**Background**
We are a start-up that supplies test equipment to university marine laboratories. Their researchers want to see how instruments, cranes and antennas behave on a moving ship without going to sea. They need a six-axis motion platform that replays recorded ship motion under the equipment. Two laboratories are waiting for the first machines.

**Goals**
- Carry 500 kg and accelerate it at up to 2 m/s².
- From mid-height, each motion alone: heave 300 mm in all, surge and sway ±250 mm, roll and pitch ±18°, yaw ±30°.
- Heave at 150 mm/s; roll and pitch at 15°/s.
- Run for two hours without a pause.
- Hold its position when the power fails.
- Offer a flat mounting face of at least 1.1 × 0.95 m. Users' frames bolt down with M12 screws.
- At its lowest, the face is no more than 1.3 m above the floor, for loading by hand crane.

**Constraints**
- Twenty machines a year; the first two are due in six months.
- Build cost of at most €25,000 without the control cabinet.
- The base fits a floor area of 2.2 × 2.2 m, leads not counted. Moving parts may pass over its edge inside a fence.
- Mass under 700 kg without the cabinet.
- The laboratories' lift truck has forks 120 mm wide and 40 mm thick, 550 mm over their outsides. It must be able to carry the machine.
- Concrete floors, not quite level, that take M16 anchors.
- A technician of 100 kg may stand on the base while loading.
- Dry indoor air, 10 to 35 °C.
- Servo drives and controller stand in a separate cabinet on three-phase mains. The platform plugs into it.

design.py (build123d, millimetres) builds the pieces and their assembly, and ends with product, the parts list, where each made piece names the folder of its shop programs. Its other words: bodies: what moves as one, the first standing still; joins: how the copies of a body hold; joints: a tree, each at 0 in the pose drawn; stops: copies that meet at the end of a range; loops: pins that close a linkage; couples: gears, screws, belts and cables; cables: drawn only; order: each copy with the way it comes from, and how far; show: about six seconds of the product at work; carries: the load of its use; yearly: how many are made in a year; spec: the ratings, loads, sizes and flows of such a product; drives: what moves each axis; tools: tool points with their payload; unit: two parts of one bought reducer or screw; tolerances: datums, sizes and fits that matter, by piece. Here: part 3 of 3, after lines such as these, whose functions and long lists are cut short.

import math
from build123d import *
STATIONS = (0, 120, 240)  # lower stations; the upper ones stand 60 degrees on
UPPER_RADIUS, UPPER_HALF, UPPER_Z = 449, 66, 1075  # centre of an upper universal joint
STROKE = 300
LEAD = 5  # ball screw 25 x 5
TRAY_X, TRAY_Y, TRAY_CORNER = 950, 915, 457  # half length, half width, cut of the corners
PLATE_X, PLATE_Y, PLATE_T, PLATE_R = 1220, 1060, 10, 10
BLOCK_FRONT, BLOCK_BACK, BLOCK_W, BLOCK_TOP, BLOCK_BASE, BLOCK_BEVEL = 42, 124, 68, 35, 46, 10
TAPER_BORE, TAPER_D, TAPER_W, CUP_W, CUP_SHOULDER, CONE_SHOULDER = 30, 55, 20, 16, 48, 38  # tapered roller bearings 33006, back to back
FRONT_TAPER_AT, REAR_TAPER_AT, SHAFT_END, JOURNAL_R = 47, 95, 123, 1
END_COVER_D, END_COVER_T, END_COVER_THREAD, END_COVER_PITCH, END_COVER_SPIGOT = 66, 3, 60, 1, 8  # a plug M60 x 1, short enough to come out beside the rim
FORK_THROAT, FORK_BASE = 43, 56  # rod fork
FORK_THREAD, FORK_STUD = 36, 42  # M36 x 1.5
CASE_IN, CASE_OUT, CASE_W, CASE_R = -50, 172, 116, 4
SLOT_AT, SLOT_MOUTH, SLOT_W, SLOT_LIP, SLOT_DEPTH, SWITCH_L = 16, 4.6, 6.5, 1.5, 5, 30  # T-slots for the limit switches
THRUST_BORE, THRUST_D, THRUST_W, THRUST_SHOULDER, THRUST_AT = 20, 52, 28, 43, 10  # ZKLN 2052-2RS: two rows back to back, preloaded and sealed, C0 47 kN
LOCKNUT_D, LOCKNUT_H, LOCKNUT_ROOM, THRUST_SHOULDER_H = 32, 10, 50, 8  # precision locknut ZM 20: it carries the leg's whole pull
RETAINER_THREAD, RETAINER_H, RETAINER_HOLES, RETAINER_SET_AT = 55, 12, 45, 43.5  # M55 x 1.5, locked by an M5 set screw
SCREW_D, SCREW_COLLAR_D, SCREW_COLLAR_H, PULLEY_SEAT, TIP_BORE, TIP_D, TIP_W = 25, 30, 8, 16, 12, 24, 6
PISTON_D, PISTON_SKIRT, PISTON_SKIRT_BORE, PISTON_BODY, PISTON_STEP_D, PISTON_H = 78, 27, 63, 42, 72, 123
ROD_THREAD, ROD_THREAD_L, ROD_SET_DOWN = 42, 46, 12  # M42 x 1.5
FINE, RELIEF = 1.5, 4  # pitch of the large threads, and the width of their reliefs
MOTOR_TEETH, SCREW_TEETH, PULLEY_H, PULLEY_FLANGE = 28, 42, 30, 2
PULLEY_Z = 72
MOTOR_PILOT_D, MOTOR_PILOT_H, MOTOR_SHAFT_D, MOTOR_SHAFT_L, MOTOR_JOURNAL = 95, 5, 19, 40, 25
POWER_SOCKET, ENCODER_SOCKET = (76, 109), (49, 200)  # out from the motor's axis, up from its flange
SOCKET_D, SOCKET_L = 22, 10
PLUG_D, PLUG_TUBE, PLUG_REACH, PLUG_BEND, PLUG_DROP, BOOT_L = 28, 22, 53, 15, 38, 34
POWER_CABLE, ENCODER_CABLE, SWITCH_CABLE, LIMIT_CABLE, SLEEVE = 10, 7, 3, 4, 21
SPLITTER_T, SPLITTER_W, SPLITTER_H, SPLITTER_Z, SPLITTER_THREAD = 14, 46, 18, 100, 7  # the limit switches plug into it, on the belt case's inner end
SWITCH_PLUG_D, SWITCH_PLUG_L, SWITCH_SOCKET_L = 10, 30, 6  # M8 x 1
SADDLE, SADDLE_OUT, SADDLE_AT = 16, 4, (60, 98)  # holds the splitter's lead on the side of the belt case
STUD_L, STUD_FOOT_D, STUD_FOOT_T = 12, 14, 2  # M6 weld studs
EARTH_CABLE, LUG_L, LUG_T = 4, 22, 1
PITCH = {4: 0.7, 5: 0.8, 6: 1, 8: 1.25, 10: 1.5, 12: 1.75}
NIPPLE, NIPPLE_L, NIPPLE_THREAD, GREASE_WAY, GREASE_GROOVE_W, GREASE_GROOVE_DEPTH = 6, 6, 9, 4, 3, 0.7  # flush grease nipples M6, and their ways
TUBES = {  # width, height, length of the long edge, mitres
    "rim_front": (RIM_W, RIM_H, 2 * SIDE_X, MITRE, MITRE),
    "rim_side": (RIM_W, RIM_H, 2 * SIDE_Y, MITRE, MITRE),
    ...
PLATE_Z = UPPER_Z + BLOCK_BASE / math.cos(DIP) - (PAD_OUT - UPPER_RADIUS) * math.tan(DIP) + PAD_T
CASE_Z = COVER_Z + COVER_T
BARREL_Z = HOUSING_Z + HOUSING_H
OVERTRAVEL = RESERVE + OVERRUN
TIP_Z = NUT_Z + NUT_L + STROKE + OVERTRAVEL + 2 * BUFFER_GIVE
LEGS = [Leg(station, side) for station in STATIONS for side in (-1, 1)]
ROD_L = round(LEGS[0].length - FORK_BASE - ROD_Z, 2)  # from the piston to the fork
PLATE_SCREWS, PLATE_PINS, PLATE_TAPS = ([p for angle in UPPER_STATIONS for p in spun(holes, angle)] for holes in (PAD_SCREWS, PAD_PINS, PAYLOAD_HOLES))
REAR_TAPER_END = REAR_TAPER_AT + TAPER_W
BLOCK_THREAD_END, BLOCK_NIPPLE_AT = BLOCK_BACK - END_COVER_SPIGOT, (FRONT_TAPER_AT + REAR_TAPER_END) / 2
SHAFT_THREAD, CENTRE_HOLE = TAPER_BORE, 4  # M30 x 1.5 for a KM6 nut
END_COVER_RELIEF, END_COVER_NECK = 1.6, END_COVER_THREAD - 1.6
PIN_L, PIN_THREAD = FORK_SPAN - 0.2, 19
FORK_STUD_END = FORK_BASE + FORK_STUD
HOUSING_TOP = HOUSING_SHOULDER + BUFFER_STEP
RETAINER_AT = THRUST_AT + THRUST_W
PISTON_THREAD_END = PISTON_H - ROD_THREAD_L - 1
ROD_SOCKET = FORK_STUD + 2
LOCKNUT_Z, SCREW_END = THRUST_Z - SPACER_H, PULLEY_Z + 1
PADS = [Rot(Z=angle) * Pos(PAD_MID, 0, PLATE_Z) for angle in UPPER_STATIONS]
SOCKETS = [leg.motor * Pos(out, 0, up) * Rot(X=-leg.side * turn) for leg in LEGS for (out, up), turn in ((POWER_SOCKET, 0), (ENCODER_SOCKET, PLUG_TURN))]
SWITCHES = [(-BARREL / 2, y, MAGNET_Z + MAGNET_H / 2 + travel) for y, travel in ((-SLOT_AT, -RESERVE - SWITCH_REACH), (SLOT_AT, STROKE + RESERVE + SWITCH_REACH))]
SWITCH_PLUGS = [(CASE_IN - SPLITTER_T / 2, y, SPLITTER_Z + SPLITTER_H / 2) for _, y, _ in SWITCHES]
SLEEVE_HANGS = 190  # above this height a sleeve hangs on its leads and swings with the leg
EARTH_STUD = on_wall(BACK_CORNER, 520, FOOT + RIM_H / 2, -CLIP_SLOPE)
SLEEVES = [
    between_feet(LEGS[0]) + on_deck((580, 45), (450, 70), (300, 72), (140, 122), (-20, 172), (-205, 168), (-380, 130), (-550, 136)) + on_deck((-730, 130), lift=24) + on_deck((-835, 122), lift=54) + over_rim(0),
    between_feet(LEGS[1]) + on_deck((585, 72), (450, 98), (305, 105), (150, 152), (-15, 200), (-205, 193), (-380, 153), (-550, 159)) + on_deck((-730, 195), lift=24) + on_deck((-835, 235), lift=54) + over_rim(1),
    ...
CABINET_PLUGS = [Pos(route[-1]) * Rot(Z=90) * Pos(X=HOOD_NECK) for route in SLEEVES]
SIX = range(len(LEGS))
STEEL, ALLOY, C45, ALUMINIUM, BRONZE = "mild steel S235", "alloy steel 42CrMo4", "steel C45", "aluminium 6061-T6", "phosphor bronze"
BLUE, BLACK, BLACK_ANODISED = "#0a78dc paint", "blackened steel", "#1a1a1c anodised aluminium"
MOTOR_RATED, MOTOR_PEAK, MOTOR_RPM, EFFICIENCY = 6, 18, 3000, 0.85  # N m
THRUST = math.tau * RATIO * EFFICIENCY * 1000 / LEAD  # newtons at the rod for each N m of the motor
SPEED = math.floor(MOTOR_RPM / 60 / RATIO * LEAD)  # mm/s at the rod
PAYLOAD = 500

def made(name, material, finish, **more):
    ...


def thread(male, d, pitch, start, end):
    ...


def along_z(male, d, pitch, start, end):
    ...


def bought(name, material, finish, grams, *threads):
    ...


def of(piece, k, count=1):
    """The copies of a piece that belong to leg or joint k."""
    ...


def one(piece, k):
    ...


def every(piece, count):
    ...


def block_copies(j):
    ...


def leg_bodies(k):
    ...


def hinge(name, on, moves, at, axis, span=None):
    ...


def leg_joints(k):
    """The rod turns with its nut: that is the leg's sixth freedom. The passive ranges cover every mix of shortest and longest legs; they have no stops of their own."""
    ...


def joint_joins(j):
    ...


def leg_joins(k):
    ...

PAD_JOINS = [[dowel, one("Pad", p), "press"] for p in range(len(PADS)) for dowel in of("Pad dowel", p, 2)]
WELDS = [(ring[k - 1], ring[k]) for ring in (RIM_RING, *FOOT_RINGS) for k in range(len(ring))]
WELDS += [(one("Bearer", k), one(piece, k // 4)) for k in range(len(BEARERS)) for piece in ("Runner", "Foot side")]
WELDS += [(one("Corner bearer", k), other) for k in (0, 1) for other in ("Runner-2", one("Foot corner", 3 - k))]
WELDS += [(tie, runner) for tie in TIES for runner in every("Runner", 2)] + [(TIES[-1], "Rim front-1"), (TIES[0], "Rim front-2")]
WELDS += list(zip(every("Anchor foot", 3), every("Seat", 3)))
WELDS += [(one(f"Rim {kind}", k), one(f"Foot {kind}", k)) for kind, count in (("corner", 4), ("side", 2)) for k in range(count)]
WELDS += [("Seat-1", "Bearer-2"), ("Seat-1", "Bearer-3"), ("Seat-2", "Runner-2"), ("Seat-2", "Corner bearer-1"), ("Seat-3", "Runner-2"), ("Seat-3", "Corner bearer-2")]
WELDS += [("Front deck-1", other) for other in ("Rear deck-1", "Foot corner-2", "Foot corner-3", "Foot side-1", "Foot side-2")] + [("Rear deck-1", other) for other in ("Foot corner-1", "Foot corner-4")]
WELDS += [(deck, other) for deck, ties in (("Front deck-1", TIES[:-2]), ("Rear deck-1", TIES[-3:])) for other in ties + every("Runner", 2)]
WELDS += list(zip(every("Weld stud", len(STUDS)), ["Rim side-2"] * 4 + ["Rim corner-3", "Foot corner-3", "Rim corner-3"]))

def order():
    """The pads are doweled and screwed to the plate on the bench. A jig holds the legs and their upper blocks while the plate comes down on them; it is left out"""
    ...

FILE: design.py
def threaded(points, first=None, last=None):
    """Cable points [body, place, direction]: each looks from the one before it to the one after."""
    spots = [Vector(p) for _, p in points]
    ways = [((spots[min(i + 1, len(spots) - 1)] - p).normalized() if i + 1 < len(spots) else Vector()) + ((p - spots[i - 1]).normalized() if i else Vector()) for i, p in enumerate(spots)]
    ways[0], ways[-1] = first or ways[0], last or ways[-1]
    return [[body, list(p), list(way.normalized())] for (body, _), p, way in zip(points, spots, ways)]


# Where the leads hang, for each station, in the barrel's frame with y toward the neighbouring leg: power, encoder, limits.
LOOPS = {
    STATIONS[0]: ([(226, 14, 110), (188, 64, 84)], [(186, 66, 185), (150, 94, 120)], [(105, 90, 98)]),
    STATIONS[1]: ([(238, -4, 100)], [(208, 32, 165), (212, 20, 95)], [(140, 66, 104), (180, 65, 98), (205, 38, 78)]),
    STATIONS[2]: ([(226, 3, 80), (218, 35, 15)], [(208, 46, 165), (206, 60, 50)], [(150, 72, 73), (190, 84, 20)]),
}


def sleeve_points(k):
    return threaded([(f"cylinder {k + 1}" if p[2] > SLEEVE_HANGS else "base", p) for p in SLEEVES[k]], last=Plane(CABINET_PLUGS[k]).x_dir)


def leg_cables(k):
    """The leads lie side by side in their sleeve, and are drawn on its centre line"""
    leg, body, sleeve = LEGS[k], f"cylinder {k + 1}", sleeve_points(k)
    mouth = (body, Vector(sleeve[0][1]) - Vector(sleeve[0][2]) * 25)
    fixed = lambda x, y, z: (body, (leg.barrel * Pos(x, -leg.side * y, z)).position)

    def lead(d, finish, points, first):
        return {"d": d, "finish": finish, "through": threaded([*points, mouth], first, Vector(sleeve[0][2])) + sleeve}

    cables = [{"d": SLEEVE, "finish": "black rubber", "through": sleeve}]
    *loops, limit_loop = LOOPS[leg.station]
    for socket, d, finish, loop in zip(SOCKETS[2 * k:], (POWER_CABLE, ENCODER_CABLE), ("#f2602c plastic", "#5fae5a plastic"), loops):
        ends = [(body, (socket * Pos(PLUG_REACH, 0, -PLUG_DROP - drop)).position) for drop in (0, BOOT_L)]
        cables.append(lead(d, finish, ends + [fixed(*p) for p in loop], -Plane(socket).z_dir))
    for (x, y, z), (plug_x, _, plug_z) in zip(SWITCHES, SWITCH_PLUGS):
        slot = x + SLOT_DEPTH - 2
        run = [(slot, z - SWITCH_L / 2), (slot, BARREL_Z + 65), (slot, BARREL_Z + 55), (plug_x, BARREL_Z + 15), (plug_x, plug_z + SWITCH_PLUG_L)]
        cables.append({"d": SWITCH_CABLE, "finish": "black rubber", "through": threaded([fixed(u, -leg.side * y, w) for u, w in run], -leg.axis, -leg.axis)})
    end, flank, (saddle_x, saddle_z) = CASE_IN - SPLITTER_T / 2, CASE_W / 2 + SADDLE_OUT, SADDLE_AT
    run = [(end, 0, SPLITTER_Z - SPLITTER_H / 2), (end, 18, CASE_Z + 6), (end, flank - 18, CASE_Z + 10), (end + 18, flank + 1, CASE_Z + 18), *[(saddle_x + x, flank, saddle_z) for x in (-SADDLE, 0, SADDLE)]]
    return cables + [lead(LIMIT_CABLE, "black rubber", [fixed(*p) for p in run + limit_loop], -leg.axis)]


def earth_cable():
    lug = [("base", (EARTH_STUD * Pos(LUG_L + x, 0, EARTH_CABLE / 2 + LUG_T + z)).position) for x, z in ((0, 0), (30, 3), (80, 18))]
    return {"d": EARTH_CABLE, "finish": "#9ab82e plastic", "through": threaded(lug, Plane(EARTH_STUD).x_dir) + sleeve_points(len(LEGS) - 1)[-2:]}


MID_HEAVE = 170


def lengths(x=0, y=0, z=0, roll=0, pitch=0, yaw=0):
    """The six strokes for a pose of the plate, measured from the middle of its heave."""
    centre = Vector(0, 0, UPPER_Z)
    pose = Pos(centre + Vector(x, y, z + MID_HEAVE)) * Rot(roll, pitch, yaw) * Pos(-centre)
    return {f"leg {k + 1}.slide": round(((pose * Pos(leg.top)).position - leg.foot).length - leg.length, 1) for k, leg in enumerate(LEGS)}


def show(*poses):
    moves = [lengths(**pose) for pose in poses]
    longest = [max(abs(move[leg] - before.get(leg, 0)) for leg in move) for before, move in zip([{}, *moves], moves)]
    return [{"move": move, "seconds": math.ceil(10 * math.pi / 2 * way / SPEED) / 10} for move, way in zip(moves, longest)]


MOTOR_NAME = "AC servo motor 110 flange 1.8 kW 6 Nm 3000 rpm 220 V 7.5 A with 24 V 8 Nm holding brake and 17-bit multi-turn encoder"
SCREW_NAME = "ball screw 25 x 5 C5 with preloaded flange nut of at least 30 kN static rating, thrust collar and machined ends"
TAPER_NAME, THRUST_NAME = "tapered roller bearing 33006 30x55x20", "double-direction angular contact ball bearing ZKLN 2052-2RS 20x52x28, preloaded, sealed on both sides"

product = {
    "name": "Six-axis Stewart motion platform",
    "yearly": 20,
    "pieces": {
        **{name: piece for kind in (*TUBES, "tie", "front_deck", "rear_deck", "seat", "anchor_foot", "top_plate", "pad") for name, piece in made(kind.replace("_", " ").capitalize(), STEEL, BLUE).items()},
        **made("Joint block", C45, BLACK, threads=[thread(False, END_COVER_THREAD, END_COVER_PITCH, (BLOCK_THREAD_END, 0, 0), (BLOCK_BACK, 0, 0))]),
        **made("Swivel shaft", ALLOY, BLACK, threads=[along_z(True, SHAFT_THREAD, FINE, REAR_TAPER_END - 1, SHAFT_END)]),
        **made("Pin bush", BRONZE, "bronze"),
        **made("End cover", C45, BLACK, threads=[along_z(True, END_COVER_THREAD, END_COVER_PITCH, -END_COVER_SPIGOT, -END_COVER_RELIEF)]),
        **made("Cross pin", ALLOY, BLACK),
        **made("End washer", C45, BLACK),
        **made("Foot fork", ALLOY, BLACK),
        **made("Rod fork", ALLOY, BLACK, threads=[along_z(True, FORK_THREAD, FINE, FORK_BASE + RELIEF, FORK_STUD_END)]),
        **made("Belt case", ALUMINIUM, BLACK_ANODISED),
        **made("Foot spacer", ALUMINIUM, BLACK_ANODISED),
        **made("Case cover", ALUMINIUM, BLACK_ANODISED),
        **made("Bearing housing", C45, BLACK, threads=[along_z(False, RETAINER_THREAD, FINE, RETAINER_AT + RELIEF - 1, HOUSING_TOP)]),
        **made("Retainer", C45, BLACK, threads=[along_z(True, RETAINER_THREAD, FINE, 0, RETAINER_H)]),
        **made("Thrust spacer", C45, BLACK),
        **made("Buffer", "rubber NBR", "black rubber"),
        **made("Top buffer", "rubber NBR", "black rubber"),
        **made("Barrel", "aluminium 6063-T6", "#4f94d8 anodised aluminium"),
        **made("Front cap", ALUMINIUM, BLACK_ANODISED),
        **made("Rod bush", BRONZE, "bronze"),
        **made("Stop tube", ALUMINIUM, "aluminium"),
        **made("Piston", ALUMINIUM, "aluminium", threads=[along_z(False, ROD_THREAD, FINE, PISTON_THREAD_END, PISTON_H)]),
        **made("Guide ring", "acetal (POM)", "white plastic"),
        **made("Tip ring", "acetal (POM)", "white plastic"),
        **made("Rod", C45, "chrome", threads=[along_z(True, ROD_THREAD, FINE, -ROD_THREAD_L, -RELIEF), along_z(False, FORK_THREAD, FINE, ROD_L - ROD_SOCKET, ROD_L)]),
        "Motor": bought(MOTOR_NAME, ALUMINIUM, "black paint", 7150, *[thread(True, SOCKET_D, 1, (out, 0, up), (out + SOCKET_L, 0, up)) for out, up in (POWER_SOCKET, ENCODER_SOCKET)]),
        "Motor shaft": bought(MOTOR_NAME, C45, "steel", 750, along_z(False, 6, PITCH[6], -MOTOR_SHAFT_L, PIN_THREAD - MOTOR_SHAFT_L)),
        "Ball screw": bought(SCREW_NAME, ALLOY, "steel", 1760, along_z(True, THRUST_BORE, 1, PULLEY_Z + PULLEY_H, LOCKNUT_Z + 2), along_z(False, 6, PITCH[6], SCREW_END, SCREW_END + PIN_THREAD),
                             along_z(False, 5, PITCH[5], TIP_Z + TIP_W - 13.3, TIP_Z + TIP_W - 0.3)),
        "Ball nut": bought(SCREW_NAME, ALLOY, "steel", 390),
        "Swivel cup": bought(TAPER_NAME, "bearing steel 100Cr6", "steel", 75),
        "Swivel cone": bought(TAPER_NAME, "bearing steel 100Cr6", "steel", 125),
        "Thrust outer": bought(THRUST_NAME, "bearing steel 100Cr6", "steel", 210),
        "Thrust inner": bought(THRUST_NAME, "bearing steel 100Cr6", "steel", 100),
        "Tip bearing": {"bought": "BEARING 6901"},
        "Swivel seal": bought("radial shaft seal G 50x58x4 NBR", "rubber NBR", "black rubber", 5),
        "Wiper": bought("rod wiper 45x55x7/10 polyurethane", "TPU", "black rubber", 12),
        "Swivel nut": bought("self-locking slotted shaft nut M30x1.5, size KM6", C45, "steel", 43, along_z(False, SHAFT_THREAD, FINE, 0, 7)),
        "Thrust nut": bought("precision slotted locknut ZM 20, M20x1, with two locking screws", C45, "steel", 35, along_z(False, THRUST_BORE, 1, 0, LOCKNUT_H)),
        "Screw pulley": bought("timing pulley HTD 5M 42 teeth for a 25 mm belt, no flanges, bore 16 with keyway", ALUMINIUM, "aluminium", 235),
        "Motor pulley": bought("timing pulley HTD 5M 28 teeth for a 25 mm belt, bore 19 with keyway", C45, "steel", 290),
        "Belt": bought("timing belt HTD 400-5M-25, polyurethane with steel cords", "TPU", "black rubber", 40),

        "Screw key": bought("parallel key DIN 6885 A 5x5x22", C45, "steel", 4),
        "Motor key": bought("parallel key DIN 6885 A 6x6x22", C45, "steel", 6),
        "Magnet": bought("bonded ring magnet 78x72x5", "PA6", "black plastic", 13),
        "Limit switch": bought("drop-in magnetic T-slot limit switch 24 V 100 mA with clamp screw", "PA6", "black plastic", 2),
        "Splitter": bought("M8 two-way sensor splitter 24 V with moulded lead and fixing hole", "PA6", "black plastic", 18,
                           *[thread(False, 8, 1, (-SPLITTER_T / 2, y, SPLITTER_H / 2 - SWITCH_SOCKET_L - 1), (-SPLITTER_T / 2, y, SPLITTER_H / 2)) for y in (-SLOT_AT, SLOT_AT)]),
        "Switch plug": bought("keyed M8 sensor plug, 3 pins", "PA6", "black plastic", 5, along_z(True, 8, 1, -SWITCH_SOCKET_L, 0)),
        "Saddle": bought("self-adhesive cable tie base with tie", "PA6", "black plastic", 1),
        "Grease nipple": bought("flush grease nipple DIN 3405 A M6", STEEL, BLACK, 2, along_z(True, NIPPLE, PITCH[NIPPLE], -NIPPLE_L, 0)),
        "Piston set screw": bought("dog point set screw ISO 4028 M6x20", ALLOY, BLACK, 3, along_z(True, 6, PITCH[6], -17, 0)),
        "Fork set screw": bought("dog point set screw ISO 4028 M6x6", ALLOY, BLACK, 1, along_z(True, 6, PITCH[6], -4.4, 0)),
        "Breather": bought("sintered breather plug M6", "stainless steel 304", "stainless steel", 2, along_z(True, 6, PITCH[6], -6, 0)),
        "Plug": bought("right-angle circular servo plug, keyed, 500 V 25 A", "zinc", "nickel", 110, thread(False, SOCKET_D, 1, (0, 0, 0), (SOCKET_L, 0, 0))),
        "Boot": bought("adhesive-lined shrink boot", "rubber EPDM", "black rubber", 6),
        "Cabinet plug": bought("heavy-duty connector 10 B with power and signal inserts, 500 V 40 A", "aluminium A380", "dark grey paint", 320),
        "Weld stud": bought("flanged weld stud M6x12", STEEL, "steel", 5, along_z(True, 6, PITCH[6], 0, STUD_L)),
        "Cable clip": bought("rubber-lined cable clamp DIN 3016 21x15", STEEL, "black rubber", 14),
        "Earth lug": bought("crimp ring terminal M6 for 4 mm2", "copper", "copper", 2),
        "Stud nut": {"bought": "ISO7040 M6"},
        "Tip washer": bought("washer ISO 7093 M5", STEEL, "zinc steel", 1.5),
        "Motor nut": {"bought": "ISO4032 M8"},
        "Block dowel": {"bought": "ISO2338 6x20"},
        "Foot dowel": {"bought": "ISO2338 6x30"},
        "Pad dowel": {"bought": "ISO2338 10x24"},
        # Block screws are ordered in class 12.9: the motor's peak puts 25 kN on the front ones, and class 8.8 yields at 23
        **{name: {"bought": size, "finish": BLACK} for name, size in {
            "Pad screw": "ISO10642 M10x20", "Block screw": "ISO4762 M8x25", "Washer screw": "ISO10642 M6x20", "Foot screw": "ISO4762 M8x40",
            "Case screw": "ISO4762 M6x20", "Barrel screw": "ISO4762 M8x50", "Cap screw": "ISO4762 M8x40", "Tip screw": "ISO4762 M5x12", "Nut screw": "ISO4762 M6x20",
            "Motor screw": "ISO4762 M8x55", "Splitter screw": "ISO4762 M4x20", "Retainer set screw": "ISO4026 M5x12"}.items()},
    },
    "bodies": {
        "base": [name for k in SIX for name in block_copies(k)],
        **{body: copies + (of("Belt", k) if body.startswith("cylinder") else []) for k in SIX for body, copies in leg_bodies(k).items()},
        "platform": ["Top plate-1", *every("Pad", len(PADS)), *every("Pad screw", len(PLATE_SCREWS)), *every("Pad dowel", len(PLATE_PINS)), *[name for k in SIX for name in block_copies(k + 6)]],
    },
    "joins": [[*pair, "weld"] for pair in WELDS] + PAD_JOINS + [join for j in range(12) for join in joint_joins(j)] + [join for k in SIX for join in leg_joins(k)],
    "joints": [joint for k in SIX for joint in leg_joints(k)] + [hinge("upper swivel 1", "upper head 1", "platform", LEGS[0].top, LEGS[0].upper_swivel, [-53, 53])],
    "loops": [{"between": [f"upper head {k + 1}", "platform"], "at": list(LEGS[k].top + LEGS[k].upper_swivel * (at + TAPER_W / 2)), "axis": list(LEGS[k].upper_swivel)}
              for k in SIX[1:] for at in (FRONT_TAPER_AT, REAR_TAPER_AT)],  # the other five upper swivels: each is one hinge with the first one's range, given as its two bearings
    "stops": [{"joint": f"leg {k + 1}.slide", "at": at, "between": between} for k in SIX for at, between in (
        (-OVERTRAVEL, [one("Piston", k), one("Buffer", k)]), (STROKE + OVERTRAVEL, [one("Piston", k), one("Top buffer", k)]))],
    "couples": [couple for k in SIX for couple in (
        {"follows": f"screw {k + 1}", "drive": f"leg {k + 1}.slide", "ratio": -360 / LEAD, "between": [one("Ball screw", k), one("Ball nut", k)], "unit": True},
        {"follows": f"motor {k + 1}", "drive": f"screw {k + 1}", "between": [one("Motor pulley", k), one("Screw pulley", k)], "belt": one("Belt", k)})],
    "drives": [{"joint": f"leg {k + 1}.slide", "by": [one("Motor", k), one("Motor shaft", k)], "rated": round(MOTOR_RATED * THRUST, -2), "peak": round(MOTOR_PEAK * THRUST, -2),
                "speed": SPEED, "brake": True} for k in SIX],
    "tools": [{"on": "Top plate-1", "at": [0, 0, PLATE_Z + PLATE_T], "payload_kg": PAYLOAD}],
    "carries": [{"on": ["Top plate-1"], "newtons": round(PAYLOAD * 9.81, -2)}],
    # The cabinet stands apart and is left out. From it, through one plug and one sleeve a leg:
    #   servo drive, 3 x 220 V, 7.5 A rated and 22.5 A for three seconds -> orange lead (4 x 1.5 mm2 with earth) -> power socket of the motor
    #   brake relay, 24 V 0.8 A -> a pair of 0.5 mm2 in the orange lead -> spring-applied brake in the motor
    #   the drive's feedback port, 5 V 0.2 A -> green lead (3 screened pairs) -> encoder socket
    #   the drive's limit inputs, 24 V 10 mA -> thin black lead (4 x 0.25 mm2) -> splitter on the belt case -> two M8 plugs -> the limit switches in the barrel's slots
    # Each drive has a 16 A breaker and trips on its motor's overload. A two-channel stop button opens the mains contactor and the six brake relays;
    # the gate of the fence round the moving legs lies in the same circuit.
    # A spring keeps that gate locked; the controller releases it only when all six encoders and all six lower limit switches show the legs down.
    # A handle on the gate's inner side opens it at any time, without power too.
    # Each motor is earthed by its own lead, the tray by a 4 mm2 lead from a bare stud through the sixth plug. No live wire reaches the plate.
    "cables": [cable for k in SIX for cable in leg_cables(k)] + [earth_cable()],
    "order": order(),
    "tolerances": {"together": [["Top plate", "Pad"]]},
    "show": show({"z": 30}, {"roll": 12, "y": -70}, {"pitch": 12, "x": 70}, {"yaw": 18}),
    "spec": {"size": [None, 2 * TRAY_Y, round(PLATE_Z + PLATE_T)], "grams": 560000},
}
